**Kick-off: replacement battery cartridge for the 2U UPS**

Data-room customers replace the batteries in our rack UPS every three to five years. Today they handle loose batteries and bare terminals. We need a slide-in 48 V cartridge that one technician can swap in five minutes with a screwdriver, while the UPS carries its load. Plan on 40,000 a year.

**Electrical**
- The charger is fixed: sealed lead-acid, 55 V float.
- At least 8 Ah, and 1,500 W for five minutes, down to 40 V.
- Batteries must be available from at least two suppliers.

**Bay (fixed)**
- 78 mm high, 425 mm deep behind the front flange.
- Seen from the front, the right wall is 84 mm from the centre plane and the left rail 83 mm. Between 21 and 61 mm above the floor, a groove in the left rail reaches 88 mm.
- M4 flange holes 89 mm either side of centre, 7 mm above the floor, and one more at the left, 66 mm up.
- The bezel leaves 30 mm in front of the flange.

**Connection**
- The UPS end is a flexible lead at the front. Its half of the connector is also yours to design.
- It must part by hand with 35 to 100 N and must not mate reversed.
- A flat metal panel laid against the open connector must not touch either pole.

**Handling and safety**
- No more than 12.5 kg.
- It must withstand a 500 N pull by hand at the front.
- Shipped assembled, in any attitude.
- Use at 0 to 40 °C.
- Hydrogen must escape: at least 700 mm² of openings through the top, none there wider than 4 mm.
- Any plastic in the enclosure or connector to UL 94 V-0.

**Cost**
- Factory cost aim 70 euros, batteries included. Most of that will go on the batteries, so keep the piece count and tooling low.

## Design

**What fits in 78 mm**

The charger fixes the chemistry, and two suppliers means a stock size. A 12 V 9 Ah block measures 151 x 94 x 65 mm and weighs 2.5 kg. Four in series give 48 V and 9 Ah. Standing up, a block is 94 mm high and the bay is 78. So they lie on their sides, 65 mm high. With the 151 mm side along the bay, four in a row need 604 mm, and two side by side need 188 mm of width. Both are too much. With 151 mm across the bay, four take 376 mm of the 425 mm depth. That is the layout.

The terminals need gaps. If all batteries face forward, there are four gaps, and a terminal's crimp barrel stands 9.1 mm off its battery: 36.4 mm in all. If they face each other in pairs, two gaps of 16.4 mm take 32.8 mm. That is slightly shorter, and a wide gap also holds a screw recess: 11.3 mm at its mouth, two 1.5 mm walls and about 1 mm of play each side. It also lets two 5 mm wires pass. I take the pairs. Facing batteries have their tabs at opposite ends of the gap, so the tabs cannot meet. The case comes to 422 mm long.

In height, floor, tape and battery reach 67.1 mm. The cover's inside is at 73 mm and its top at 75.5 mm. The 5.9 mm between them holds foam and wires.

**A case that is widest in the middle**

A folded steel case has about 0.23 m² of skin, or 1.8 kg at 1 mm. With 10 kg of batteries that leaves 0.7 kg for everything else, and steel beside live tabs needs a liner. Moulded PC-ABS V0 insulates by itself, and ears, grip and connector seat come out of the same tools. At 40,000 a year and 70 euros, that settles it. Walls are 2.5 mm, the floor 2 mm and most ribs 1.5 mm.

I use the groove in the left rail. A belt on the case runs in it, 22.5 to 60 mm up, and makes room for screw bosses beyond the batteries' ends. A deep tray with a flat lid would then have an undercut above the belt along its whole length. With the seam at 41 mm, inside the belt, both shells draw straight. At the ends the seam rises to 49 mm, so that the front screws find bosses above the connector.

The shells align on 1.1 mm tongues. Four screws go down over the terminal gaps and three at the front, all 3.5 mm thread-forming. They engage 9.5 and 7.5 mm, at least two diameters.

**Holding batteries that vary by 2 %**

I allow 2 % on each battery size. Ribs at the ends leave 1.6 mm a side, and a battery 2 % over length grows by 1.5 mm a side, so it still drops in. These ribs reach 38 mm, above the battery's middle. The pack ships in any attitude, so each battery is taped to the floor and pressed by two foam pads, 6 mm thick. Ribs in the cover squeeze them by 1.9 mm, or 32 %. Pads and tapes are die-cut.

**Forty amps for five minutes**

1,500 W at 40 V is 37.5 A. I size for 40 A. In 8.4 mm² wire (8 AWG) that is 4.8 A/mm². With no cooling at all, copper warms by 34 K in five minutes: (4.8 A/mm²)² x resistivity at 20 °C x 300 s / heat capacity. 10 AWG, at 5.3 mm², would warm by 86 K and reach 126 °C in a 40 °C room, too hot for the ABS battery cases it lies on. I take 8 AWG with thin-wall XLPE.

A 50 A, 58 V DC fuse goes in the middle link. At the plus end, a blown fuse would leave 48 V standing across the string; in the middle it leaves two halves of 24 V. It snaps under two hooks on the floor of the rear gap. The hooks are formed through a window in the floor, which the fuse nearly covers.

**One connector for both ends**

A pin-and-socket pair needs two housings and two contact shapes. I make one housing that mates with its own copy turned over, so one set of tools serves cartridge and UPS. Each pole has a hood on one side of the mating plane and a shroud on the other, which keys the polarity. A mate offset by one pole runs into keys between the hoods while the contact noses are still more than 8 mm apart. The housing is PC V0, cored from both ends.

The contacts are silver-plated copper, 6 x 1.5 mm, stamped and rolled into a crimp barrel. The narrowest section is 5.6 x 1.5 mm, again 4.8 A/mm² at 40 A. Copper is a poor spring, so a separate leaf of stainless 301 presses each contact. The noses pass over each other on 20° ramps and come to rest 2.3 mm beyond. The contact tips sit 4 mm behind the mouth.

The housing sits on two bosses of the lower shell. A hollow plate covers it and the wire entry, and two screws go through both into the bosses. The UPS half pulls off to the right and is free after 20.5 mm, 6 mm before it reaches the ear.

**The grip**

A folding handle adds pieces and pivots. I mould a bar across the front, half on each shell, with two cells behind it for two fingers each: 33 mm wide, 12 mm across and 15 mm deep. The bar's upper half laps the lower, so both carry the pull.

The ears are 7.5 mm thick with 5.5 mm pockets, and have 4.8 mm holes for the M4 screws. The top also carries a lengthwise channel, two cross notches and raised release arrows.

**Assembly**

1. Press the leaf springs into the housing and set it on its bosses. Click in the contacts while their leads are dead, then screw on the plate.
2. Snap in the fuse and lay the tapes.
3. Push on each battery's lower, minus terminal and lower the battery in.
4. Push on the plus terminals from above. The fuse's lead goes on last and closes the string.
5. Stick on the foam and tie the leads. The tie's head stops against the front battery if they are pulled.
6. Close the cover, drive seven screws, check voltage and polarity, and apply the labels.

**Check against the brief**

One change named below has still to go into the model: the rounding of the grip's rib roots. It holds up the release.

- Voltage, charger and capacity: met, 48 V and 9 Ah; a 55 V float gives each battery 13.75 V, which suits sealed lead-acid.
- 1,500 W for five minutes: to be tested. It is 125 Wh of a nominal 432 Wh, but lead-acid gives less at this rate. Each battery must give 375 W for five minutes without falling below 10 V; both suppliers' discharge tables have to show it. 40 A is above the usual continuous rating of a 6.35 mm tab, if only for minutes. The push-on terminals are therefore of high-conductivity copper alloy, which is dearer than the usual brass but warms less. A test at 40 A for five minutes in a 40 °C room must show that sleeves and battery cases stay within their temperature limits.
- Two battery suppliers: met by the stock size.
- Bay: met. Height 75.5 mm of 78; 420.5 mm of 425 behind the flange; sides within 81.7 and 80.6 mm of centre, against 84 and 83, belt within 86.2 mm, against 88.
- Flange holes: met, three on the given pattern.
- Bezel: met, 25.9 mm of 30 to the plate's screw heads.
- Mass: met, about 11 kg of 12.5: four batteries make 10 kg, all else about 1 kg.
- 500 N pull: missed for now. I estimate 40 to 47 MPa in bar and wall at 600 N, about 0.8 of yield. The sharp roots of the ribs will yield locally. They must be rounded on both shells, by a radius still to be worked out, and the pull then tested; sink marks may show. The cells take fingertips, not a full grasp.
- Parting force: to be tested. I estimate 42 to 88 N over the tolerances.
- Reversed mating: met, prevented by shape.
- Metal panel: met, 4 mm. A screwdriver tip can still reach a pole. That hazard stays open: the buyer has yet to be asked whether the open connector needs a cap.
- Vents: met, 120 holes of 3 mm, 848 mm² against 700. The channel's floor is at 72 mm, so that even over a battery 2 % too thick a gap of 1.1 mm is left under its 88 holes. A 3 mm hole needs 0.75 mm (its area over its rim) to stay fully open. With the floor 1 mm lower the gap would shrink to 0.1 mm, and only the 32 holes over the terminal gaps, 226 mm², would stay free, which is too little.
- V-0: not shown yet. Both shells, plate and housing are specified in V-0 grades, but the grades' UL listings must cover the thinnest walls, about 1 mm. Battery cases, fuse body, wire insulation, foam, tapes, labels, tie and terminal sleeves: to be checked.
- 0 to 40 °C: the wire reaches 74 °C by the sum above, or about 80 °C as copper's resistance rises with heat; the whole pack is to be tested warm. Lead-acid is weakest cold, so the 1,500 W has to be shown at 0 °C too.
- Shipping in any attitude: to be tested.
- Five-minute swap: to be tested. It takes one plug, three screws and a pull. Plugging in while the UPS carries its load may arc at the contacts: we need the UPS's inrush current from the buyer, and must test the contacts with it.
- 70 euros: not costed; a priced parts list, batteries first, is due before release. Stock batteries, moulded-in ears and grip, and the shared connector serve it.

design.py (build123d, millimetres) builds the pieces and their assembly, and ends with product, the parts list, where each made piece names the folder of its shop programs. Its other words: bodies: what moves as one, the first standing still; joins: how the copies of a body hold; flexible: thin and springy; cables: drawn only; order: each copy with the way it comes from, and how far; part_of: the larger machine; in_place: wound, tied or threaded where it sits; yearly: how many are made in a year; spec: the ratings, loads, sizes and flows of such a product; tools: tool points with their payload. Part 1 of 2:

FILE: design.py
"""Slide-in 48 V 9 Ah battery cartridge for a 2U UPS. The front, with ears, grip and plug, is at +x."""
from math import radians, tan

from build123d import *


UP, DOWN = Vector(0, 0, 1), Vector(0, 0, -1)
FORWARD, BACK = Vector(1, 0, 0), Vector(-1, 0, 0)
ACROSS = Vector(0, 1, 0)
SIDES = (-1, 1)

WALL, FLOOR, RIB = 2.5, 2, 1.5
DRAFT, FINE_DRAFT, LEAD_ANGLE = 1, 0.6, 25
LEAN, FINE_LEAN = tan(radians(DRAFT)), tan(radians(FINE_DRAFT))
END, HEIGHT = 211, 75.5
NEAR, BELT, FAR = -80.6, -86, 81.5  # side walls at the seam; the belt keys the case in its bay
BELT_Z = (22.5, 60)
SEAM, END_SEAM, RAMP_X, RAMP_PLAY = 41, 49, 188, 0.4  # the seam rises at 45 degrees near each end
CORNER_R, END_R, COVE_R, RECESS_R = 3.2, 3, 2, 1.5
CHANNEL_Y, CHANNEL_Z = (-2, 28.5), 72  # its floor meets its walls without a cove
TONGUE_T, TONGUE_H, TONGUE_PLAY, TONGUE_END_PLAY = 1.1, 2.5, 0.25, 1
TONGUE_RUNS = ((-180, -118), (-91, 91), (118, 180))
REAR_TONGUE = (-70, 70)

# Recesses, notches and screws lie over the two gaps between the batteries.
GAP_X, GAP = 104.5, 16.4
RECESS_W, RECESS_Y, RECESS_Z = 10.5, -76, (36, 51.5)
NOTCH_W, NOTCH_RIBS, NOTCH_LIP_Z = 11, (41.5, 55.5), 73.7
WELL_Y = (70.5, 79)  # a screw well at the far end of each notch
SIDE_SCREW_Y = (-81, 74.8)
SIDE_BOSS_Z = 27.5
BOSS_D, PILOT_D, CLEAR_D = 7, 2.8, 4
SCREW_D, SCREW_PITCH, HEAD_D, HEAD_H = 3.5, 1.57, 6.2, 2.4  # WN 1412 K35
SIDE_SCREW_L, FRONT_SCREW_L, PLUG_SCREW_L = 20, 10, 22

# Top
VENT_D, VENT_PITCH, VENT_COUNT = 3, 8, 11
VENT_ROWS = ((8.5, (52, 157.5)), (18.5, (48, 161.5)))  # y, and the middles of its groups
CROSS_VENTS, CROSS_STAGGER = (26.5, 33.5, 48, 62.5), 5
PANEL_DEPTH, ARROW_DEPTH, MARK_PANEL_L = 0.3, 0.5, 161
ARROW_X, ARROW_PANEL_W, ARROW_PANEL_Y = (-53, 152), 49, 74
ARROW_TAIL, ARROW_NECK, ARROW_TIP, ARROW_ARM, ARROW_ANGLE, ARROW_W = 40, 62, 69.5, 13, 42, 5.5
GATE_X, GATE_Y, GATE_D, DIMPLE_D = 90, (-51, 58.5), 2, 4.5
GATES = [(s * GATE_X, y) for s in SIDES for y in GATE_Y]
LABEL_T, LABEL_R = 0.2, 1
TOP_LABEL, TOP_LABEL_AT = (74, 46), (157.5, -38.5)
FRONT_LABEL, FRONT_LABEL_AT = (30, 13.5), (58, 18.5)

EAR_X, EAR_POCKET = (209.5, 217), 5.5
EAR_HOLE_Y, EAR_HOLE_Z, EAR_HOLE_D, EAR_LUG_R = 89, (7, 66), 4.8, 4.8
EAR_Y, EAR_MID, EAR_TOE, EAR_RIM = (66, 90), 78, 87.5, 1.8
LOW_EAR_H, LOW_EAR_BARS, STAR_Z, HUB_R, STRUT_Y = 39, (5.5, 11, 17.3), 27.5, 3.5, 84.5
TOP_EAR_Z, TOP_EAR_INNER, TOP_EAR_BARS = (49.5, 72.5), (69.5, 72.5), (59.8, 63.5, 67.3)

# Grip, screw lug and lead window
GRIP_X, GRIP_Y, GRIP_TOP, BAR_EDGE = 225.5, (-30, 66), 58, 1.6
GRIP_RIBS, GRIP_STEP_Y, GRIP_UNDER = (-16.5, 18, 52.5), 12, (40, 41)
FINGER_CELLS = [(a + RIB / 2, b - RIB / 2) for a, b in zip(GRIP_RIBS, GRIP_RIBS[1:])]  # two fingers each, from above
CELL_FLOOR, CELL_R, LAP_PLAY = 43, 2, 0.15  # the cells go on down into the lower shell
BOSS_CELL_Y, BOSS_CELL_TOP = 53.5, 46  # under the grip's far screw
BRIDGE_Y, BRIDGE_Z = (64, 67.5), (37.5, 43)  # ties the grip to the far ear
GUSSET_TOP, GUSSET_FLAT = 68, 4.5
LUG_X, LUG_Y, LUG_W, LUG_R, LUG_WALL = 222, -62.5, 11, 2.5, 2
FRONT_SCREWS = [(217.3, y) for y in (LUG_Y, -22.5, 58.5)]
FLANGE_Z = END_SEAM + WALL
WINDOW_Y = (-49, -34)
GUARD_X, GUARD_TOP, GUARD_COVE = 213.5, 71.5, 4  # a rib between the leads and the lug's screw
LANE_TOP, LINK_Y, LINK_LANE_W = 73.7, -20, 9  # lanes in the cover for the wires

# Batteries: 12 V 9 Ah with 250-series tabs, 6.35 x 0.8; they lie on their sides, tops facing in pairs
BATTERY_H, BATTERY_L, BATTERY_W = 94, 151, 65
TAB_W, TAB_T, TAB_L, TAB_RISE, TAB_Y, TAB_PITCH = 6.35, 0.8, 10, 5.6, -62, 45
SLEEVE_W, SLEEVE_T, SLEEVE_L, BARREL_D, RECEPTACLE_L = 9.5, 5, 12, 7, 22
TAB_GRIP, TAB_PINCH = 7.5, 0.08  # the receptacle's rolled edges pinch the tab
FLOOR_RIB_H, BATTERY_PLAY = 4.5, 1  # the pockets take batteries 2% over size
STOP_T, STOP_TOP, SPACER_Y = 1.8, 38, -68  # ribs that reach above the batteries' middle
END_RIB_PITCH, END_RIB_PLAY, END_RIB_LEAD = 60, 1.6, (1.2, 5)  # ribs at the batteries' ends, which clear one 2% over length
TAPE = (50, 100, 0.1)  # double-sided, under each battery
BATTERY_Z, BATTERY_TOP = FLOOR + TAPE[2] + BATTERY_W / 2, FLOOR + TAPE[2] + BATTERY_W
BATTERY_X = [s * GAP_X + t * (GAP + BATTERY_H) / 2 for s in SIDES for t in SIDES]
PAD, PAD_Y = (60, 12, 6), (-67, 67)  # foam on the batteries
PAD_SQUEEZE, PAD_RIBS, PAD_RIB_PITCH = 1.9, 4, 3.5  # close ribs of the cover press each pad all over
PADS = [(x, y) for x in BATTERY_X for y in PAD_Y]
FUSE, FUSE_XY, FERRULE_L = (10, 20, 15), (-GAP_X, 4), 6  # in the middle of the string
CLIP_W, CLIP_T, CLIP_BARB, CLIP_HEAD, FUSE_PLAY = 8, 1.8, 0.6, 3.5, 0.1  # two hooks hold the fuse
WIRE_D, LEADS_Y = 5, sum(WINDOW_Y) / 2  # 8 AWG, 8.4 mm2, in thin-wall XLPE
WIRE_Y, WIRE_Z = (LEADS_Y - WIRE_D / 2, LEADS_Y + WIRE_D / 2), BATTERY_TOP + WIRE_D / 2  # black, red
TIE_W, TIE_T, TIE_HEAD = 4.8, 1.3, (7.9, 8, 5.6)
TIE_X = GAP_X + (GAP - TIE_HEAD[0]) / 2

PLUG_AT = (222.5, -51, 21.5)
PLUG_W, PLUG_T, PLUG_L, PLUG_TIP = 32.5, 12, 35, 55.5
POLE_PITCH, HOOD_W, HOOD_Z, HOOD_R, HOOD_STEP = 19.5, 12.8, (0.05, 5.9), 1.2, (2, 0.3)
SHROUD_Y, SHROUD_WALL, MATE_PLAY = 33, 1.6, 0.2
LEAD_IN = 0.8  # on the hoods' tips and in the shroud's mouth
LEAD_L = LEAD_IN / tan(radians(LEAD_ANGLE))
BARRIER_T, BARRIER_FOOT = 2, -4  # the wall between the poles enters the slot between the mate's hoods
KEY_END, KEY_Z, KEY_SLOT = 46, (1, 3.5), 2.6  # keys in that slot stop a mate that is one pole off
PLUG_SCREW_Y = (5, 25)
SPIGOT, SEAT_L = 2, 28  # the case's two bosses enter the plug's back, which lies on their ribs
MOUTH, MOUTH_R, REAR_SLOT = (10, 9.2), 2.8, (5, 5.5, 1.5)  # across, high, deep
THROAT_W, THROAT_Y, THROAT_Z, CHANNEL_W = 6.4, (16.7, 27.5), (-2.7, 4.1), 9.2
SPRING_STOP = (11.7, 3.2)  # y and z of the step that backs the spring
CORE_W, CORE_Y = 6.4, ((10, 20), (30, 32.5))
PLATE, PLATE_Y, PLATE_Z, PLATE_RIM, PLATE_R = (37, 33.5, 6.5), 12.7, 10.5, 1.8, 2
LEDGE_X, LEDGE_L, FENCE_X, FENCE_GAP, FENCE_T = 219, 32, 216, 1, 2

# Contact and its leaf spring: straight runs, each with the bend that follows it
CONTACT_T, CONTACT_R, CONTACT_W, CONTACT_Y = 1.5, 1.5, 6, 2
CONTACT_RUNS = ((32.7, 45), (3.9, -65), (4.5, 40), (2.1, 80))  # blade, riser, detent ramp, lead-in ramp with its curled hook
BARREL_BORE, BARREL_L, BARREL_CURL, RELIEF = 4, 9, 300, 1.5  # for a bundle of strands 3.7 across
NECK_W, NECK_L = 5.6, 14.5
BARREL_X = (NECK_W - BARREL_BORE / 2 - CONTACT_T) / 2
SPRING_T, SPRING_R, SPRING_W = 0.8, 3.2, 6
SPRING_RUNS = ((10.8, -4), (21.8, 0))
ROOT_W, ROOT_L, ROOT_LEAD, GROOVE_W = 8.4, 10, 0.6, 8.5
BARB_Y, BARB_L, BARB_H = (4, 8), 2, 0.3


def around(middle, size):
    return middle - size / 2, middle + size / 2


def block(xs, ys, zs, way=UP, radius=0, draft=DRAFT):
    """A block between these limits, which narrows by its draft along way."""
    size = Vector(*(abs(b - a) for a, b in (xs, ys, zs)))
    middle = Vector(*((a + b) / 2 for a, b in (xs, ys, zs)))
    depth = abs(size.dot(way))
    base = Plane(middle - way * depth / 2, x_dir=(way.Z, way.X, way.Y), z_dir=way)
    with BuildPart() as part:
        with BuildSketch(base) as sketch:
            Rectangle(abs(size.dot(base.x_dir)), abs(size.dot(base.y_dir)))
            if radius:
                fillet(sketch.vertices(), radius)
        extrude(amount=depth, taper=draft)
    return part.part


def peg(at, way, diameter, length, draft=FINE_DRAFT):
    """A boss or core pin, which narrows by its draft along way."""
    with BuildPart() as part:
        with BuildSketch(Plane(at, z_dir=way)):
            Circle(diameter / 2)
        extrude(amount=length, taper=draft)
    return part.part


def across(points):
    """An outline in x and z, drawn right across the case."""
    with BuildPart() as part:
        with BuildSketch(Plane.XZ):
            Polygon(*points, align=None)
        extrude(amount=2 * FAR, both=True)
    return part.part


def beyond_seam(z):
    """All that lies between the stepped seam and the height z. The upper shell's ramps stand clear."""
    ramp = RAMP_X if z > SEAM else RAMP_X - RAMP_PLAY
    half = [(ramp, SEAM), (ramp + END_SEAM - SEAM, END_SEAM), (1.5 * END, END_SEAM), (1.5 * END, z)]
    return across(half + [(-x, h) for x, h in reversed(half)])


def wall_y(y, z):
    """Where the side wall that has y at the seam lies at height z."""
    return y - LEAN * abs(z - SEAM) * (1 if y > 0 else -1)


def wall_x(z):
    return END - LEAN * abs(z - END_SEAM)


def hull(section, face_z, inset):
    """The rounded section (y, z, radius) drawn between the drafted end walls, moved in by inset."""
    open_z = section[0][1]
    with BuildPart() as part:
        with BuildSketch(Plane.YZ) as sketch:
            Polygon(*[(y, z) for y, z, _ in section], align=None)
            for y, z, radius in section:
                if radius:
                    fillet(sketch.vertices().sort_by_distance((y, z))[0], radius)
            if inset:
                offset(amount=-inset)
        extrude(amount=END + WALL, both=True)
        lean = LEAN if face_z > open_z else -LEAN
        for s in SIDES:
            split(bisect_by=Plane((s * (wall_x(face_z) - inset), 0, face_z), z_dir=(s, 0, lean)), keep=Keep.BOTTOM)
        ends = part.faces().sort_by(Axis.X)
        rims = ends[0].edges() + ends[-1].edges()
        fillet([e for e in rims if abs(e.center().Z - open_z) > inset + 1], END_R - inset)
    return part.part


def lower_body(inset=0):
    """The lower shell's outside, or with inset the room in it."""
    z, rim = BELT_Z[0], END_SEAM + 2 * WALL
    floor, thin = min(0, FLOOR - inset), min(inset, RIB)  # floor and recesses are thinner than the walls
    spread, mouth = LEAN * (rim - SEAM), RECESS_W + 2 * FINE_LEAN * RECESS_Z[0]
    section = [(BELT - spread, rim, 0), (wall_y(BELT, z), z, CORNER_R), (wall_y(NEAR, z), z, COVE_R),
               (wall_y(NEAR, floor), floor, CORNER_R), (wall_y(FAR, floor), floor, CORNER_R), (FAR + spread, rim, 0)]
    with BuildPart() as part:
        add(hull(section, floor, inset))
        for s in SIDES:
            for y, out in ((RECESS_Y, -1), (WELL_Y[0], 1)):
                ys = (y - out * thin, y + out * 2 * RECESS_W)
                add(block(around(s * GAP_X, mouth + 2 * thin), ys, (-1, RECESS_Z[0] + inset), UP, COVE_R + thin, FINE_DRAFT), mode=Mode.SUBTRACT)
                if not inset:
                    fillet([e for e in part.edges(Select.NEW) if e.bounding_box().min.Z < RECESS_Z[0] - 0.1], RECESS_R)
    return part.part


def upper_body(inset=0):
    """The upper shell's outside, or with inset the room in it."""
    z, rim, thin = BELT_Z[1], SEAM - 2 * WALL, min(inset, RIB)
    spread, flare = LEAN * (SEAM - rim), LEAN * (HEIGHT - CHANNEL_Z)
    section = [(BELT - spread, rim, 0), (FAR + spread, rim, 0), (wall_y(FAR, HEIGHT), HEIGHT, CORNER_R),
               (CHANNEL_Y[1] + flare, HEIGHT, CORNER_R), (CHANNEL_Y[1], CHANNEL_Z, 0),
               (CHANNEL_Y[0], CHANNEL_Z, 0), (CHANNEL_Y[0] - flare, HEIGHT, CORNER_R),
               (wall_y(NEAR, HEIGHT), HEIGHT, CORNER_R), (wall_y(NEAR, z), z, COVE_R), (wall_y(BELT, z), z, CORNER_R)]
    with BuildPart() as part:
        add(hull(section, HEIGHT, inset))
        for s in SIDES:
            x, top = s * GAP_X, HEIGHT + 1
            add(block(around(x, NOTCH_W + 2 * inset), (CHANNEL_Y[1] - 2 * WALL, FAR + WALL), (CHANNEL_Z - inset, top), DOWN), mode=Mode.SUBTRACT)
            if not inset:
                fillet([e for e in part.edges(Select.NEW) if e.center().Z > CHANNEL_Z + 0.1], END_R)
            ys = (RECESS_Y + thin, RECESS_Y - 2 * RECESS_W)
            add(block(around(x, RECESS_W + 2 * thin), ys, (RECESS_Z[1] - inset, top), DOWN, COVE_R + thin, FINE_DRAFT), mode=Mode.SUBTRACT)
            if not inset:
                fillet(part.edges(Select.NEW), RECESS_R)
            ys = (WELL_Y[0] - thin, WELL_Y[1] + 2 * inset)
            add(block(around(x, RECESS_W + 2 * thin), ys, (RECESS_Z[1] - inset, CHANNEL_Z), DOWN, COVE_R + thin, FINE_DRAFT), mode=Mode.SUBTRACT)
    return part.part


def ear_back(z, way):
    """The drafted plane of an ear's back, which leans forward from height z along way."""
    return Plane((EAR_X[0], 0, z), z_dir=FORWARD - way * FINE_LEAN)


def ear(outline, hole_z, bars, hub, back):
    """A lattice ear on the far side. bars: the two ends of each rib, in y and z."""
    with BuildSketch() as face:
        Polygon(*outline, align=None)
        fillet(face.vertices(), 1)
        with Locations((EAR_HOLE_Y, hole_z)):
            Circle(EAR_LUG_R)
    with BuildSketch() as cells:
        Polygon(*outline, align=None)
        offset(amount=-EAR_RIM, kind=Kind.INTERSECTION)
        for a, b in bars:
            SlotCenterPoint((Vector(a) + Vector(b)) / 2, b, RIB, mode=Mode.SUBTRACT)
        for at, radius in [((EAR_HOLE_Y, hole_z), EAR_HOLE_D / 2 + RIB), *hub]:
            with Locations(at):
                Circle(radius, mode=Mode.SUBTRACT)
    with BuildPart() as part:
        extrude(Plane.YZ.offset(EAR_X[0]) * face.face(), EAR_X[1] - EAR_X[0], FORWARD, taper=DRAFT)
        split(bisect_by=back)
        for cell in cells.faces().filter_by(lambda f: f.area > 3):
            extrude(-(Plane.YZ.offset(EAR_X[1]) * cell), EAR_POCKET, BACK, taper=FINE_DRAFT, mode=Mode.SUBTRACT)
        add(peg((EAR_X[1], EAR_HOLE_Y, hole_z), BACK, EAR_HOLE_D, 2 * EAR_POCKET), mode=Mode.SUBTRACT)
    return part.part


def low_ear():
    (y0, y1), reach = EAR_Y, EAR_Y[1] - EAR_MID
    outline = [(y0, 0), (EAR_TOE, 0), (EAR_TOE + EAR_LUG_R, EAR_LUG_R), (y1, EAR_HOLE_Z[0] + EAR_RIM), (y1, LOW_EAR_H), (y0, LOW_EAR_H)]
    bars = [((y0, z), (y1, z)) for z in (*LOW_EAR_BARS, STAR_Z)]
    bars += [((EAR_MID, 0), (EAR_MID, LOW_EAR_H)), ((STRUT_Y, LOW_EAR_BARS[1]), (STRUT_Y, LOW_EAR_BARS[2]))]
    drop = STAR_Z - LOW_EAR_BARS[2]
    bars += [((EAR_MID - s * drop, STAR_Z - drop), (EAR_MID + s * reach, STAR_Z + reach)) for s in SIDES]
    return ear(outline, EAR_HOLE_Z[0], bars, [((EAR_MID, STAR_Z), HUB_R)], ear_back(LOW_EAR_H, DOWN))


def top_ear():
    (z0, z1), (y0, waist), y1, bar = TOP_EAR_Z, TOP_EAR_INNER, EAR_Y[1], TOP_EAR_BARS[0]
    outline = [(waist, z0), (y1, z0), (y1, z1), (y0, z1), (y0, bar), (waist, bar - waist + y0)]
    bars = [((y0, z), (y1, z)) for z in TOP_EAR_BARS] + [((EAR_MID, z0), (EAR_MID, z1)), ((STRUT_Y, z0), (STRUT_Y, bar))]
    return ear(outline, EAR_HOLE_Z[1], bars, [], ear_back(z0, UP))


def tongues(play=0, end_play=0):
    """The lower shell's tongues, or with play the upper shell's rebates."""
    height, thick = TONGUE_H + 2 * play, TONGUE_T + play
    out = []
    for x0, x1 in TONGUE_RUNS:
        for inner, way in ((BELT + WALL, -1), (FAR - WALL, 1)):
            out.append(block((x0 - end_play, x1 + end_play), (inner - way * 2 * play, inner + way * thick), (SEAM, SEAM + height)))
    rear = (-END + WALL + 2 * play, -END + WALL - thick)
    return out + [block(rear, (REAR_TONGUE[0] - end_play, REAR_TONGUE[1] + end_play), (END_SEAM, END_SEAM + height))]


def laps(play=0):
    """The tongues by which the upper half of the grip's bar leans on the lower, or with play their rebates."""
    xs = (GRIP_X - WALL - 2 * play, GRIP_X - WALL + TONGUE_T + play)
    return [block(xs, (a + CELL_R - 2 * play, b - CELL_R + 2 * play), (END_SEAM - TONGUE_H - 2 * play, END_SEAM), DOWN) for a, b in FINGER_CELLS]


def finger_cells(zs):
    return [block((END - 2 * WALL, GRIP_X - WALL), ys, zs, DOWN, CELL_R, FINE_DRAFT) for ys in FINGER_CELLS]


SIDE_SCREWS = [(s * GAP_X, y) for s in SIDES for y in SIDE_SCREW_Y]
ROOT_X = END - RIB  # what stands on the front wall starts inside it

def lower_front():
    """What the lower shell carries on its front wall: screw lug, lower half of the grip, and the plug's seat."""
    plug_back = PLUG_AT[0] - PLUG_T / 2
    ledge = PLUG_AT[2] - PLUG_W / 2 - MATE_PLAY
    fence = PLUG_AT[1] - FENCE_GAP
    with BuildPart() as part:
        add(block((ROOT_X, LUG_X), around(LUG_Y, LUG_W), (SEAM, FLANGE_Z), FORWARD))
        fillet(part.faces().sort_by(Axis.X)[-1].edges().filter_by(Axis.Z), LUG_R)
        add(block((ROOT_X, GRIP_X), (GRIP_Y[0], GRIP_STEP_Y), (GRIP_UNDER[0], FLANGE_Z), FORWARD))
        fillet(part.faces().sort_by(Axis.X)[-1].edges().sort_by(Axis.Y)[0], LUG_R)
        split(bisect_by=Plane.XY.offset(END_SEAM), keep=Keep.BOTTOM)
        add(block((ROOT_X, GRIP_X), (GRIP_STEP_Y - 1, GRIP_Y[1]), (GRIP_UNDER[1], END_SEAM), DOWN))
        inside = (END - WALL, GRIP_X - WALL)
        add(block((END - WALL, END + WALL), around(LUG_Y, LUG_W - 2 * LUG_WALL), (SEAM + WALL, END_SEAM), DOWN), mode=Mode.SUBTRACT)
        add(block(inside, (GRIP_Y[0] + WALL, GRIP_RIBS[0] - RIB / 2), (CELL_FLOOR, END_SEAM), DOWN), mode=Mode.SUBTRACT)
        add(finger_cells((CELL_FLOOR, END_SEAM)) + laps(LAP_PLAY), mode=Mode.SUBTRACT)
        add(block(inside, (BOSS_CELL_Y, GRIP_Y[1] - WALL), (GRIP_UNDER[1], BOSS_CELL_TOP)), mode=Mode.SUBTRACT)
        add(block((ROOT_X, EAR_X[1] - 0.5), BRIDGE_Y, BRIDGE_Z, FORWARD))
        add(peg((*FRONT_SCREWS[1], GRIP_UNDER[0] + 1), UP, BOSS_D, END_SEAM - GRIP_UNDER[0] - 1))
        add(peg((*FRONT_SCREWS[2], END_SEAM), DOWN, BOSS_D, END_SEAM - GRIP_UNDER[1]))
        add(block((ROOT_X, FENCE_X), (fence - FENCE_T, fence), (ledge - 1, SEAM), FORWARD))
        add(block((ROOT_X, LEDGE_X), (fence - FENCE_T - 0.5, fence + LEDGE_L), (ledge - FENCE_T, ledge), FORWARD))
        for y in PLUG_SCREW_Y:
            add(peg((ROOT_X, PLUG_AT[1] + y, PLUG_AT[2]), FORWARD, BOSS_D, plug_back + SPIGOT - ROOT_X))
            add(block((ROOT_X, plug_back), around(PLUG_AT[1] + y, RIB), around(PLUG_AT[2], SEAT_L), FORWARD))
        add(block((ROOT_X, plug_back), [PLUG_AT[1] + y for y in PLUG_SCREW_Y], around(PLUG_AT[2], RIB), FORWARD))
    return part.part

def battery_stops():
    """Ribs that locate the batteries: at their ends, between the two pairs, and in the terminal gaps."""
    root, end = WALL - 1, BATTERY_L / 2 + END_RIB_PLAY
    zs = (root, STOP_TOP)
    half = [(end, 0), (end + FINE_LEAN * STOP_TOP, STOP_TOP - END_RIB_LEAD[1]), (end + END_RIB_LEAD[0], STOP_TOP)]
    with BuildPart() as part:
        add([block(around(x + s * END_RIB_PITCH / 2, STOP_T), (BELT, FAR), zs, draft=FINE_DRAFT) for x in BATTERY_X for s in SIDES])
        with BuildSketch(Plane.YZ):
            Polygon(*half, *[(-y, z) for y, z in reversed(half)], align=None)
        extrude(amount=END, both=True, mode=Mode.SUBTRACT)
        add(block(around(0, STOP_T), (BELT, FAR), zs, draft=FINE_DRAFT))
        for s in SIDES:  # at the far side the screw recesses keep the gaps open
            add(block(around(s * GAP_X, GAP - 2 * BATTERY_PLAY - 0.4), around(SPACER_Y, STOP_T), zs, draft=FINE_DRAFT))
            add(block(around(s * GAP_X, STOP_T), (RECESS_Y, SPACER_Y), zs, draft=FINE_DRAFT))
            add([block(around(s * GAP_X + t * (GAP / 2 - BATTERY_PLAY - RIB / 2), RIB), (BELT, FAR), (root, FLOOR + FLOOR_RIB_H)) for t in SIDES])
        add(lower_body(1), mode=Mode.INTERSECT)
    return part.part


def fuse_window():
    """The room between the fuse's hooks, which is open through the floor."""
    top = FLOOR + FUSE[2] + FUSE_PLAY
    width = FUSE[0] + 2 * (FUSE_PLAY + FINE_LEAN * top)
    return block(around(FUSE_XY[0], width), around(FUSE_XY[1], CLIP_W + 1), (0, top), draft=FINE_DRAFT)


def fuse_clip():
    """Two hooks and two end stops for the fuse."""
    (x, y), top = FUSE_XY, FLOOR + FUSE[2] + FUSE_PLAY
    mouth = FUSE[0] + 2 * (CLIP_HEAD * tan(radians(LEAD_ANGLE)) - CLIP_BARB)
    with BuildPart() as part:
        add(block(around(x, FUSE[0] + 2 * (CLIP_T + FUSE_PLAY)), around(y, CLIP_W), (FLOOR - 0.5, top + CLIP_HEAD), draft=FINE_DRAFT))
        add(block(around(x, mouth), around(y, 2 * CLIP_W), (top, top + CLIP_HEAD), DOWN, draft=LEAD_ANGLE), mode=Mode.SUBTRACT)
        for s in SIDES:
            stop = y + s * (FUSE[1] / 2 + FUSE_PLAY + RIB / 2)
            add(block(around(x, FUSE[0] + 2 * RIB), around(stop, RIB), (FLOOR - 0.5, FLOOR + FLOOR_RIB_H)))
    return part.part


def dimples():
    """Rings that sink the four gates."""
    with BuildSketch() as rings:
        with Locations(*GATES):
            Circle(DIMPLE_D / 2)
            Circle(GATE_D / 2, mode=Mode.SUBTRACT)
    return rings.sketch


def make_lower_shell():
    """Stepped tray with pockets for four batteries, two ears, and the seat of the plug."""
    with BuildPart() as part:
        add(lower_body())
        add(lower_body(WALL), mode=Mode.SUBTRACT)
        add(beyond_seam(2 * HEIGHT), mode=Mode.SUBTRACT)
        add(tongues())
        add([battery_stops(), fuse_clip()])
        add(fuse_window(), mode=Mode.SUBTRACT)
        extrude(dimples(), PANEL_DEPTH, UP, mode=Mode.SUBTRACT)
        for x, y in SIDE_SCREWS:
            ys = (BELT + 0.4, RECESS_Y + 1) if y < 0 else (WELL_Y[0] - 1, FAR - 0.4)
            add(block(around(x, RIB), ys, (SIDE_BOSS_Z + 0.5, RECESS_Z[0] + 1), DOWN))
            add(peg((x, y, RECESS_Z[0] + 1), DOWN, BOSS_D, RECESS_Z[0] + 1 - SIDE_BOSS_Z))
            add(peg((x, y, RECESS_Z[0] + 1), UP, BOSS_D, SEAM - RECESS_Z[0] - 1))
        add([low_ear(), low_ear().mirror(Plane.XZ), lower_front()])
        add([peg((*at, SEAM), DOWN, PILOT_D, SEAM - SIDE_BOSS_Z - 2) for at in SIDE_SCREWS], mode=Mode.SUBTRACT)
        add([peg((*at, END_SEAM), DOWN, PILOT_D, FRONT_SCREW_L + 1) for at in FRONT_SCREWS], mode=Mode.SUBTRACT)
        seat = PLUG_AT[0] - PLUG_T / 2 + SPIGOT
        add([peg((seat, PLUG_AT[1] + y, PLUG_AT[2]), BACK, PILOT_D, seat - ROOT_X - 0.7) for y in PLUG_SCREW_Y], mode=Mode.SUBTRACT)
    return part.part


def upper_front():
    """What the upper shell carries on its front wall: screw lug, and the ribbed upper half of the grip."""
    y0, y1 = GRIP_Y
    slope = across([(END + GUSSET_FLAT, GUSSET_TOP), (GRIP_X, GRIP_TOP), (GRIP_X + 1, GRIP_TOP), (GRIP_X + 1, HEIGHT), (END + GUSSET_FLAT, HEIGHT)])
    with BuildPart() as part:
        for y in (y0 + RIB / 2, GRIP_RIBS[0]):
            add(block((ROOT_X, GRIP_X), around(y, RIB), (END_SEAM, GUSSET_TOP), draft=FINE_DRAFT))
        add(slope, mode=Mode.SUBTRACT)
        add(block((ROOT_X, GRIP_X), (y1 - RIB, y1), (END_SEAM, GRIP_TOP), draft=FINE_DRAFT))
        fillet(part.edges().filter_by(Axis.Y).filter_by(lambda e: e.center().Y > y1 - RIB).group_by(Axis.Z)[-1].sort_by(Axis.X)[-1], LUG_R)
        add(block((ROOT_X, GRIP_X), (GRIP_RIBS[0], GRIP_RIBS[-1] + RIB / 2), (END_SEAM, GRIP_TOP), draft=FINE_DRAFT))
        add(block((ROOT_X, GRIP_X), GRIP_Y, (END_SEAM, FLANGE_Z), draft=FINE_DRAFT))
        add(finger_cells((END_SEAM, GRIP_TOP)), mode=Mode.SUBTRACT)
        add([block((END - 2 * WALL, GRIP_X - BAR_EDGE), ys, (GRIP_TOP - WALL, GRIP_TOP), DOWN, CELL_R, LEAD_ANGLE) for ys in FINGER_CELLS], mode=Mode.SUBTRACT)
        add(laps())
    with BuildPart() as lug:
        add(block((ROOT_X, LUG_X), around(LUG_Y, LUG_W), (END_SEAM, FLANGE_Z)))
        fillet(lug.edges().filter_by(lambda e: abs(e.tangent_at().Z) > 0.9).group_by(Axis.X)[-1], LUG_R)
    with BuildPart() as guard:
        edge = LUG_Y + LUG_W / 2
        ys, foot = (edge - 0.5, edge + RIB), FLANGE_Z + RIB
        add([block((ROOT_X, x), ys, (END_SEAM, z), draft=FINE_DRAFT) for x, z in ((GUARD_X, GUARD_TOP), (LUG_X - LUG_R, foot))])
        for z, radius in ((foot, GUARD_COVE), (GUARD_TOP, RIB)):
            fillet(guard.edges().filter_by(Axis.Y).sort_by_distance((GUARD_X, edge, z))[0], radius)
    return [part.part, lug.part, guard.part]


def window():
    """The leads' way out, open to the seam so that the shell drops over them."""
    return block((END - 2 * WALL, END + WALL), WINDOW_Y, (SEAM, LANE_TOP))


def vents():
    """Rows along the channel, and staggered rows across the terminals."""
    rows = [(s * middle + (k - VENT_COUNT // 2) * VENT_PITCH, y) for y, middles in VENT_ROWS for middle in middles for s in SIDES for k in range(VENT_COUNT)]
    return rows + [(s * (GAP_X + t * CROSS_STAGGER / 2), side * (y + CROSS_STAGGER * (t == side)))
                   for s in SIDES for t in SIDES for side in SIDES for y in CROSS_VENTS]


def make_upper_shell():
    """Vented cover with a lengthwise channel, two ribbed notches, one ear and the grip."""
    with BuildPart() as part:
        add(upper_body())
        add(upper_body(WALL), mode=Mode.SUBTRACT)
        for s in SIDES:
            span, zs = around(s * GAP_X, NOTCH_W + 2 * END_R), (CHANNEL_Z - 1, HEIGHT - 0.1)
            add([block(span, around(y, RIB), zs) for y in NOTCH_RIBS])
            add(block(span, (WELL_Y[1], WELL_Y[1] + RIB), (CHANNEL_Z - 1, NOTCH_LIP_Z)))
        add([peg((*at, RECESS_Z[1] - 1), DOWN, BOSS_D, RECESS_Z[1] - SEAM) for at in SIDE_SCREWS])
        add([block(around(s * GAP_X, BOSS_D - 2), (SIDE_SCREW_Y[1], FAR - 1), (SEAM - 1, RECESS_Z[1] - 1), DOWN) for s in SIDES])
        add(beyond_seam(0), mode=Mode.SUBTRACT)
        add([*tongues(TONGUE_PLAY, TONGUE_END_PLAY), window()], mode=Mode.SUBTRACT)
        add([top_ear().mirror(Plane.XZ), *upper_front()])
        add([peg((*at, SEAM), UP, CLEAR_D + 0.2, RECESS_Z[1] - SEAM + 0.1) for at in SIDE_SCREWS], mode=Mode.SUBTRACT)
        add([peg((*at, END_SEAM), UP, CLEAR_D, WALL + 0.1) for at in FRONT_SCREWS], mode=Mode.SUBTRACT)
        lanes = [((-GAP_X - GAP / 2, END - 1.5 * WALL), WINDOW_Y), (around(0, 2 * GAP_X + GAP), around(LINK_Y, LINK_LANE_W))]
        add([block(xs, ys, (CHANNEL_Z, LANE_TOP)) for xs, ys in lanes], mode=Mode.SUBTRACT)
        zs = (BATTERY_TOP + PAD[2] - PAD_SQUEEZE, HEIGHT - 1)
        add([block(around(x, PAD[0]), around(y + (k - (PAD_RIBS - 1) / 2) * PAD_RIB_PITCH, RIB), zs, DOWN) for x, y in PADS for k in range(PAD_RIBS)])
        # the sunk panel for the marks, the label's seat and the gate dimples
        with BuildSketch(Plane.XY.offset(HEIGHT)):
            with Locations((0, NEAR / 2)):
                Rectangle(MARK_PANEL_L, -NEAR)
            with Locations(TOP_LABEL_AT):
                RectangleRounded(TOP_LABEL[0] + 2, TOP_LABEL[1] + 2, LABEL_R)
            add(dimples())
        extrude(amount=-PANEL_DEPTH, mode=Mode.SUBTRACT)
        # release arrows, raised in sunk panels
        with BuildSketch(Plane.XY.offset(HEIGHT)):
            for x in ARROW_X:
                with Locations((x, ARROW_PANEL_Y)):
                    Rectangle(ARROW_PANEL_W, ARROW_PANEL_Y - CHANNEL_Y[1], align=(Align.CENTER, Align.MAX))
                SlotCenterPoint((x, (ARROW_TAIL + ARROW_NECK) / 2), (x, ARROW_NECK), ARROW_W, mode=Mode.SUBTRACT)
                for s in SIDES:
                    SlotCenterPoint(Vector(x, ARROW_TIP) + Vector(0, -ARROW_ARM / 2).rotate(Axis.Z, s * ARROW_ANGLE), (x, ARROW_TIP), ARROW_W, mode=Mode.SUBTRACT)
        extrude(amount=-ARROW_DEPTH, mode=Mode.SUBTRACT)
        with BuildSketch(Plane.XY.offset(HEIGHT)):
            with Locations(*vents()):
                Circle(VENT_D / 2)
        extrude(amount=CHANNEL_Z - WALL - HEIGHT, mode=Mode.SUBTRACT)
    return part.part


POLES = [s * POLE_PITCH / 2 for s in SIDES]


def hood(x):
    """One pole's hood, with a lead-in at its tip and a step along its outer edge."""
    out = 1 if x > 0 else -1
    with BuildPart() as part:
        add(block(around(x, HOOD_W), (PLUG_L, PLUG_TIP - LEAD_L), HOOD_Z, ACROSS, HOOD_R, FINE_DRAFT))
        extrude(part.faces().sort_by(Axis.Y)[-1], LEAD_L, taper=LEAD_ANGLE)
        step = HOOD_Z[1] - HOOD_STEP[1] - FINE_LEAN * (PLUG_TIP - PLUG_L)
        add(block((x + out * (HOOD_W / 2 - HOOD_STEP[0]), x + out * HOOD_W), (PLUG_L, PLUG_TIP), (step, PLUG_T), -ACROSS, 0, FINE_DRAFT), mode=Mode.SUBTRACT)
    return part.part


def shroud():
    """Shuts the hoods' open side as far as their tips, parts the poles, and guides the mate's hoods."""
    rim, ys = -HOOD_Z[0], (PLUG_L, PLUG_TIP)
    floor, width = -HOOD_Z[1] - MATE_PLAY, HOOD_W + 2 * MATE_PLAY
    with BuildPart() as part:
        add(block(around(0, PLUG_W + 2 * (MATE_PLAY + SHROUD_WALL)), (SHROUD_Y, PLUG_TIP), (-PLUG_T / 2 - MATE_PLAY - SHROUD_WALL, rim), ACROSS, 0.8, FINE_DRAFT))
        split(bisect_by=Plane((0, PLUG_TIP, rim - MATE_PLAY - LEAD_IN), z_dir=(0, LEAD_IN, LEAD_L)), keep=Keep.BOTTOM)
        for s, x in zip(SIDES, POLES):
            add(block(around(x, width), ys, (floor, 1), -ACROSS, 0, FINE_DRAFT), mode=Mode.SUBTRACT)
            add(block((s * BARRIER_T / 2, x), ys, (BARRIER_FOOT, 1), -ACROSS, 0, FINE_DRAFT), mode=Mode.SUBTRACT)
            add(block(around(x, width + 2 * LEAD_IN), (PLUG_TIP - 2 * LEAD_L, PLUG_TIP), (floor - LEAD_IN, 2), -ACROSS, 0, LEAD_ANGLE), mode=Mode.SUBTRACT)
    return part.part


def make_plug_housing():
    """Two hoods, and a shroud that takes the hoods of a like plug turned over."""
    half, face = PLUG_T / 2, PLUG_W / 2 - LEAN * PLUG_T / 2
    with BuildPart() as part:
        with BuildSketch(Plane.XZ) as section:
            Polygon((PLUG_W / 2, 0), (face, half), (-face, half), (-PLUG_W / 2, 0), (-face, -half), (face, -half), align=None)
            fillet(section.vertices().filter_by(lambda v: abs(v.Y) > 1), 1)
        extrude(amount=-PLUG_L)
        add(shroud())
        for s, x in zip(SIDES, POLES):
            add([hood(x), block((s * KEY_SLOT / 2, x), (PLUG_L, KEY_END), KEY_Z, ACROSS, 0, FINE_DRAFT)])
            add(block(around(x, MOUTH[0]), (0, THROAT_Y[0]), around(0, MOUTH[1]), ACROSS, MOUTH_R, FINE_DRAFT), mode=Mode.SUBTRACT)
            # the step behind the spring, the contact's bed, and the grooves, which close on the spring's root
            add(block(around(x, MOUTH[0] + 1), (SPRING_STOP[0], THROAT_Y[0]), (SPRING_STOP[1], half - 1), -ACROSS, 0, FINE_DRAFT))
            rooms = ((THROAT_W, THROAT_Y, THROAT_Z[0]), (GROOVE_W, THROAT_Y, THROAT_Z[1] - SPRING_T), (CHANNEL_W, (THROAT_Y[1], PLUG_TIP), THROAT_Z[0]))
            for width, ys, z in rooms:
                flare = (ys[1] - THROAT_Y[0]) * FINE_LEAN
                add(block(around(x, width + 2 * flare), ys, (z - flare, THROAT_Z[1] + flare), -ACROSS, 0, FINE_DRAFT), mode=Mode.SUBTRACT)
        add([block(around(0, CORE_W), ys, (-half, half - 2), UP, 0.8) for ys in CORE_Y], mode=Mode.SUBTRACT)
        add(block(around(0, REAR_SLOT[0]), (0, REAR_SLOT[2]), around(0, REAR_SLOT[1]), ACROSS, 0.8), mode=Mode.SUBTRACT)
        for y in PLUG_SCREW_Y:
            add([peg((0, y, -half), UP, BOSS_D + 0.2, SPIGOT), peg((0, y, -half), UP, CLEAR_D + 0.2, PLUG_T)], mode=Mode.SUBTRACT)
    return part.part


def strip(runs, thickness, radius, width):
    """A bent strip that starts along +y with its underside on z = 0."""
    with BuildPart() as part:
        with BuildSketch(Plane.YZ):
            with BuildLine():
                at, way = Vector(0, thickness / 2), Vector(1, 0)
                for length, angle in runs:
                    at = Line(at, at + way * length) @ 1
                    if angle:
                        bend = JernArc(at, way, radius + thickness / 2, angle)
                        at, way = bend @ 1, bend % 1
            trace(line_width=thickness)
        extrude(amount=width / 2, both=True)
    return part.part


def make_contact():
    # Stiff silver-plated blade whose nose has a 20 degree ramp each way, and a hook that latches over its spring
    # Its round barrel is drawn as rolled in the die, before it is crimped on the lead
    edge = BARREL_X - NECK_W
    with BuildPart() as part:
        add(strip(CONTACT_RUNS, CONTACT_T, CONTACT_R, CONTACT_W))
        add(block((BARREL_X, CONTACT_W), (0, BARREL_L + RELIEF), (0, CONTACT_T), draft=0), mode=Mode.SUBTRACT)
        add(block((edge, 0), (0, NECK_L), (0, CONTACT_T), draft=0))
        add(Location((edge, BARREL_L / 2, 0), (0, 0, -90)) * strip(((NECK_W, BARREL_CURL),), CONTACT_T, BARREL_BORE / 2, BARREL_L))
    return part.part


def root_edge():
    """The barbed edge of the spring's root, from its chamfered end to the leaf."""
    x = ROOT_W / 2
    barbs = [point for y in BARB_Y for point in ((x, y - BARB_L), (x + BARB_H, y), (x, y))]
    return [(x - ROOT_LEAD / 2, 0), (x, ROOT_LEAD), *barbs, (x, ROOT_L)]


def make_contact_spring():
    # Leaf whose wide root is pressed into the housing's grooves, where its barbs bite
    with BuildPart() as part:
        add(strip(SPRING_RUNS, SPRING_T, SPRING_R, SPRING_W))
        with BuildSketch():
            Polygon(*root_edge(), *[(-x, y) for x, y in reversed(root_edge())], align=None)
        extrude(amount=SPRING_T)
    return part.part

def make_plug_plate():
    """Cap over the plug; its face is z = 0."""
    width, length, depth = PLATE
    seat = PLUG_T / 2 - PLATE_Z
    with BuildPart() as part:
        add(block(around(0, width), around(0, length), (-depth, 0), UP, PLATE_R))
        fillet(part.faces().sort_by(Axis.Z)[-1].edges(), PLATE_R / 2)
        inner = around(0, width - 2 * PLATE_RIM)
        add(block(inner, around(0, length - 2 * PLATE_RIM), (-depth, -WALL)), mode=Mode.SUBTRACT)
        add(block(inner, (0, length), (-depth, seat)), mode=Mode.SUBTRACT)
        for y in PLUG_SCREW_Y:
            add(peg((0, y - PLATE_Y, -1), DOWN, BOSS_D + 0.5, -seat - 1))
            add(peg((0, y - PLATE_Y, seat), UP, CLEAR_D, -seat), mode=Mode.SUBTRACT)
    return part.part


def sheet(length, width, thickness):
    with BuildPart() as part:
        with BuildSketch():
            RectangleRounded(length, width, LABEL_R)
        extrude(amount=thickness)
    return part.part


def make_foam_pad():
    return sheet(*PAD)


def make_battery_tape():
    return sheet(*TAPE)


def make_top_label():
    return sheet(*TOP_LABEL, LABEL_T)


def make_front_label():
    return sheet(*FRONT_LABEL, LABEL_T)


TABS = [s * TAB_PITCH / 2 for s in (1, -1)]  # plus, minus


def make_battery():
    """Bought. It lies on its side with its top toward +x."""
    top = BATTERY_H / 2
    with BuildPart() as part:
        Box(BATTERY_H, BATTERY_L, BATTERY_W)
        fillet(part.edges(), 2)
        for z in TABS:
            with BuildSketch(Plane.XY.offset(z)):
                with Locations((top, TAB_Y)):
                    Rectangle(TAB_RISE + TAB_T / 2, TAB_T, align=(Align.MIN, Align.MAX))
                with Locations((top + TAB_RISE, TAB_Y)):
                    Rectangle(TAB_T, TAB_L, align=(Align.CENTER, Align.MIN))
            extrude(amount=TAB_W / 2, both=True)
    return part.part


def make_receptacle():
    """Bought: sleeved 250-series receptacle. Its mouth is at y = 0."""
    along = (Align.CENTER, Align.MIN, Align.CENTER)
    with BuildPart() as part:
        Box(SLEEVE_T, SLEEVE_L, SLEEVE_W, align=along)
        fillet(part.edges().filter_by(Axis.Y), 1)
        add(peg((0, SLEEVE_L, 0), ACROSS, BARREL_D, RECEPTACLE_L - SLEEVE_L, 0))
        Box(TAB_T - TAB_PINCH, TAB_GRIP + 0.5, TAB_W, align=along, mode=Mode.SUBTRACT)
    return part.part

def make_fuse():
    """Bought: sealed in-line fuse with a sleeved crimp ferrule at each end."""
    with BuildPart() as part:
        Box(*FUSE, align=(Align.CENTER, Align.CENTER, Align.MIN))
        fillet(part.edges().filter_by(Axis.Z), 1.5)
        reach = FUSE[1] / 2 + FERRULE_L
        add(peg((0, -reach, BATTERY_Z + TABS[1] - FLOOR), ACROSS, BARREL_D, 2 * reach, 0))
    return part.part


def make_cable_tie():
    """Bought: drawn tight round both leads. Its head stops on the front battery when they are pulled."""
    with BuildPart() as part:
        with BuildSketch(Plane.YZ):
            SlotCenterToCenter(WIRE_D, WIRE_D + 2 * TIE_T)
            SlotCenterToCenter(WIRE_D, WIRE_D, mode=Mode.SUBTRACT)
        extrude(amount=TIE_W / 2, both=True)
        with Locations((0, 0, -WIRE_D / 2)):
            Box(*TIE_HEAD, align=(Align.CENTER, Align.CENTER, Align.MAX))
    return part.part


def make_screw(length):
    """Bought: blunt thread-forming screw for plastics, with a pan head and a cross recess."""
    lead = (SCREW_D - PILOT_D) / 2
    with BuildPart() as part:
        with BuildSketch(Plane.XZ) as half:
            Polygon((0, -length), (PILOT_D / 2, -length), (SCREW_D / 2, lead - length), (SCREW_D / 2, 0),
                    (HEAD_D / 2, 0), (HEAD_D / 2, HEAD_H), (0, HEAD_H), align=None)
            fillet(half.vertices().sort_by_distance((HEAD_D / 2, HEAD_H))[0], 1.4)
        revolve(axis=Axis.Z)
        with Locations((0, 0, HEAD_H)):
            for turn in (0, 90):
                Box(SCREW_D, 0.8, 3, rotation=(0, 0, turn), mode=Mode.SUBTRACT)
    return part.part


# Places
PLUG = Location(PLUG_AT, (0, 90, 0))
BATTERIES = [Location((x, 0, BATTERY_Z), (0, 0, 180 * (k % 2))) for k, x in enumerate(BATTERY_X)]
RECEPTACLES = [place * Pos(BATTERY_H / 2 + TAB_RISE, TAB_Y + TAB_L - TAB_GRIP, z) for place in BATTERIES for z in TABS]
# Each contact lies flat on its drafted bed, and each spring's root under its drafted roof.
CONTACTS = [PLUG * Location((x, THROAT_Y[0], THROAT_Z[0]), (-FINE_DRAFT, 0, 0)) * Pos(0, CONTACT_Y - THROAT_Y[0], 0) for x in POLES]
SPRINGS = [PLUG * Location((x, THROAT_Y[0], THROAT_Z[1] - SPRING_T), (FINE_DRAFT, 0, 0)) for x in POLES]
FUSE_AT = Pos(*FUSE_XY, FLOOR)

if __name__ == "__main__":
    battery, receptacle, pad, tape = make_battery(), make_receptacle(), make_foam_pad(), make_battery_tape()
    contact, spring = make_contact(), make_contact_spring()
    side_screw, front_screw, plug_screw = (make_screw(n) for n in (SIDE_SCREW_L, FRONT_SCREW_L, PLUG_SCREW_L))
    assembly = Compound(children=[
        Location() * make_lower_shell(),  # Lower shell-1
        Location() * make_upper_shell(),  # Upper shell-1
        *[Pos(x, 0, FLOOR) * tape for x in BATTERY_X],  # Battery tape
        *[place * battery for place in BATTERIES],  # Battery
        *[place * receptacle for place in RECEPTACLES],  # Receptacle
        FUSE_AT * make_fuse(),  # Fuse-1
        Pos(TIE_X, LEADS_Y, WIRE_Z) * make_cable_tie(),  # Cable tie-1
        *[Pos(*at, BATTERY_TOP) * pad for at in PADS],  # Foam pad
        *[Pos(*at, RECESS_Z[1]) * side_screw for at in SIDE_SCREWS],  # Side screw
        *[Pos(*at, FLANGE_Z) * front_screw for at in FRONT_SCREWS],  # Front screw
        PLUG * make_plug_housing(),  # Plug housing-1
        *[place * contact for place in CONTACTS],  # Contact
        *[place * spring for place in SPRINGS],  # Contact spring
        PLUG * Pos(0, PLATE_Y, PLATE_Z) * make_plug_plate(),  # Plug plate-1
        *[PLUG * Pos(0, y, PLATE_Z) * plug_screw for y in PLUG_SCREW_Y],  # Plug screw
        Pos(*TOP_LABEL_AT, HEIGHT - PANEL_DEPTH) * make_top_label(),  # Top label-1
        Location((wall_x(FRONT_LABEL_AT[1]), *FRONT_LABEL_AT), (0, 90 + DRAFT, 0)) * make_front_label(),  # Front label-1
    ])


def wire_end(place, point, sense):
    """A wire's end at a point of a placed piece, running along its y axis."""
    at = (place * Pos(*point)).position
    return at, (place * Pos(*point) * Pos(0, sense, 0)).position - at


def wire(colour, *points):
    return {"d": WIRE_D, "finish": f"{colour} plastic", "through": [["frame", list(at), list(way)] for at, way in points]}


def from_tab(k):
    return wire_end(RECEPTACLES[k], (0, RECEPTACLE_L, 0), 1)


def to_tab(k):
    return wire_end(RECEPTACLES[k], (0, RECEPTACLE_L, 0), -1)


def lead_out(y, bow, contact):
    """Through the tie and the window, and down in a bow to a contact's barrel."""
    return [*[((x, y, WIRE_Z), FORWARD) for x in (TIE_X, END - WALL)], *bow, wire_end(contact, (BARREL_X, 0, CONTACT_T + BARREL_BORE / 2), 1)]


# Tabs count from the rear battery, plus before minus; the long runs lie over the batteries
INNER, OUTER = around(GAP_X, GAP / 2)  # two wires pass each other in a gap
RISE_Y, TURN, PLUS_Z, LOW_Z = 28, 7, BATTERY_Z + TABS[0], BATTERY_Z + TABS[1] / 2
RED_BOW = [((222, -45.5, 58), (0.5, -0.5, -1)), ((224.8, -55, 44), (0, -0.5, -1)), ((224, -55.5, 33), (-0.2, 0.6, -1))]
BLACK_BOW = [((217, -49.5, 58), (0.3, -0.3, -1)), ((218.5, -53, 42), (0, -0.2, -1)), ((219.5, -55, 26), (0.3, -0.2, -1)), ((223, -55, 13), (0.1, 0.8, -1))]
FUSE_IN, FUSE_OUT = (wire_end(FUSE_AT, (0, s * (FUSE[1] / 2 + FERRULE_L), BATTERY_Z + TABS[1] - FLOOR), 1) for s in SIDES)
WIRES = [
    wire("#f0385a", from_tab(6), ((OUTER, LINK_Y, PLUS_Z + TURN), (-0.1, -1, 0.3)), ((TIE_X - TURN, WIRE_Y[1] + TURN, WIRE_Z), -ACROSS),
         *lead_out(WIRE_Y[1], RED_BOW, CONTACTS[0])),
    wire("yellow", from_tab(7), ((OUTER, 0, BATTERY_Z), (0, -1, 1)), ((OUTER, LINK_Y, PLUS_Z - TURN / 2), (-0.2, -1, 0.6)), to_tab(4)),
    wire("yellow", from_tab(5), ((INNER, LINK_Y, BATTERY_Z), UP), ((INNER + 1, LINK_Y, WIRE_Z - TURN), UP), ((INNER + 1 - TURN, LINK_Y, WIRE_Z), BACK),
         ((TURN - INNER - 1, LINK_Y, WIRE_Z), BACK), ((-INNER - 1, LINK_Y, WIRE_Z - TURN), DOWN), ((-INNER, LINK_Y - 1, LOW_Z), DOWN), FUSE_IN),
    wire("yellow", FUSE_OUT, ((-OUTER, RISE_Y, LOW_Z), UP), ((-OUTER, RISE_Y - TURN, PLUS_Z - 2 * TURN), UP), to_tab(2)),
    wire("yellow", from_tab(3), ((-INNER, RISE_Y - TURN / 2, LOW_Z), (0, -1, 1)), ((-OUTER, -TURN, PLUS_Z - 2 * TURN), (0, -1, 0.7)), to_tab(0)),
    wire("black", from_tab(1), ((-GAP_X, -RISE_Y, LOW_Z), UP), ((-INNER, -RISE_Y, PLUS_Z), UP),
         ((-INNER - 1, WIRE_Y[0] + TURN, WIRE_Z), -ACROSS), ((TURN - INNER, WIRE_Y[0], WIRE_Z), FORWARD), *lead_out(WIRE_Y[0], BLACK_BOW, CONTACTS[1])),
]


def copies(piece, count):
    return [f"{piece}-{k + 1}" for k in range(count)]


def wired_battery(k):
    """The low minus receptacle goes on before the battery is lowered; its wire is long, or loose at its other end."""
    push_on = {"put": [f"Receptacle-{2 * k + 2}"], "from": ACROSS * (-1) ** k, "travel": 20}
    return [{"group": f"battery {k + 1}", "steps": [{"put": [f"Battery-{k + 1}"]}, push_on]}, {"put": [f"@battery {k + 1}"], "from": UP, "travel": 70}]


def plus_receptacle(k):
    """The plus tab lies just inside the gap, and is reached from above."""
    return {"put": [f"Receptacle-{2 * k + 1}"], "path": [ACROSS * (-1) ** k * TAB_L, UP * 30]}


def screw(length):
    return {"bought": f"thread-forming screw for plastics {SCREW_D} x {length}, pan head, WN 1412", "material": "steel", "finish": "blackened steel",
            "threads": [{"male": True, "d": SCREW_D, "pitch": -SCREW_PITCH, "from": [0, 0, 0], "to": [0, 0, -length]}]}


CASE = {"material": "PC-ABS V0", "finish": "#2c2f37 plastic"}
LABEL = {"material": "PET", "finish": "white plastic"}

product = {
    "name": "48 V 9 Ah UPS battery cartridge",
    "yearly": 40000,
    "part_of": "uninterruptible power supply",
    "pieces": {
        "Lower shell": {"folder": "lower_shell", **CASE},
        "Upper shell": {"folder": "upper_shell", **CASE},
        "Plug plate": {"folder": "plug_plate", **CASE},
        "Plug housing": {"folder": "plug_housing", "material": "PC V0", "finish": "#3f94e8 plastic"},
        "Contact": {"folder": "contact", "material": "copper", "finish": "silver"},
        "Contact spring": {"folder": "contact_spring", "material": "stainless spring steel 301", "finish": "stainless steel", "flexible": True},
        "Foam pad": {"folder": "foam_pad", "material": "foam", "finish": "dark grey foam"},
        "Battery tape": {"folder": "battery_tape", "material": "PET", "finish": "clear"},
        "Top label": {"folder": "top_label", **LABEL},
        "Front label": {"folder": "front_label", **LABEL},
        "Battery": {"bought": "valve-regulated lead-acid battery 12 V 9 Ah, 151 x 65 x 94, 6.35 mm tabs", "material": "ABS", "finish": "dark grey plastic", "grams": 2500},
        "Receptacle": {"bought": "push-on crimp terminal 6.35 x 0.8 for 8 AWG, high-conductivity copper alloy, tinned, in a nylon sleeve", "material": "copper alloy", "finish": "yellow plastic", "grams": 2},
        "Fuse": {"bought": "sealed in-line fuse 58 V DC 50 A with crimp terminals", "finish": "red plastic", "grams": 10},
        "Cable tie": {"bought": "nylon cable tie, 4.8 wide, 220 N, closed round two leads", "material": "pa66", "finish": "natural white nylon", "grams": 1.45},
        "Side screw": screw(SIDE_SCREW_L),
        "Front screw": screw(FRONT_SCREW_L),
        "Plug screw": screw(PLUG_SCREW_L),
    },
    "bodies": {"frame": ["Lower shell-1"]},
    "joins": [
        # a receptacle is a sprung clip on its tab, and is crimped on its wire
        *[[name, f"Battery-{k // 2 + 1}", "press"] for k, name in enumerate(copies("Receptacle", 8))],
        *[[name, f"Battery-{k // 2 + 1}", "glue"] for k, name in enumerate(copies("Foam pad", 8))],
        *[[name, other, "glue"] for k, name in enumerate(copies("Battery tape", 4)) for other in ("Lower shell-1", f"Battery-{k + 1}")],
        *[[f"Contact spring-{k}", "Plug housing-1", "press"] for k in (1, 2)],
        *[[f"Contact-{k}", f"Contact spring-{k}", "snap"] for k in (1, 2)],  # the leaf lifts over the hook
        ["Fuse-1", "Lower shell-1", "snap"],
        ["Top label-1", "Upper shell-1", "glue"],
        ["Front label-1", "Lower shell-1", "glue"],
    ],
    "cables": WIRES,
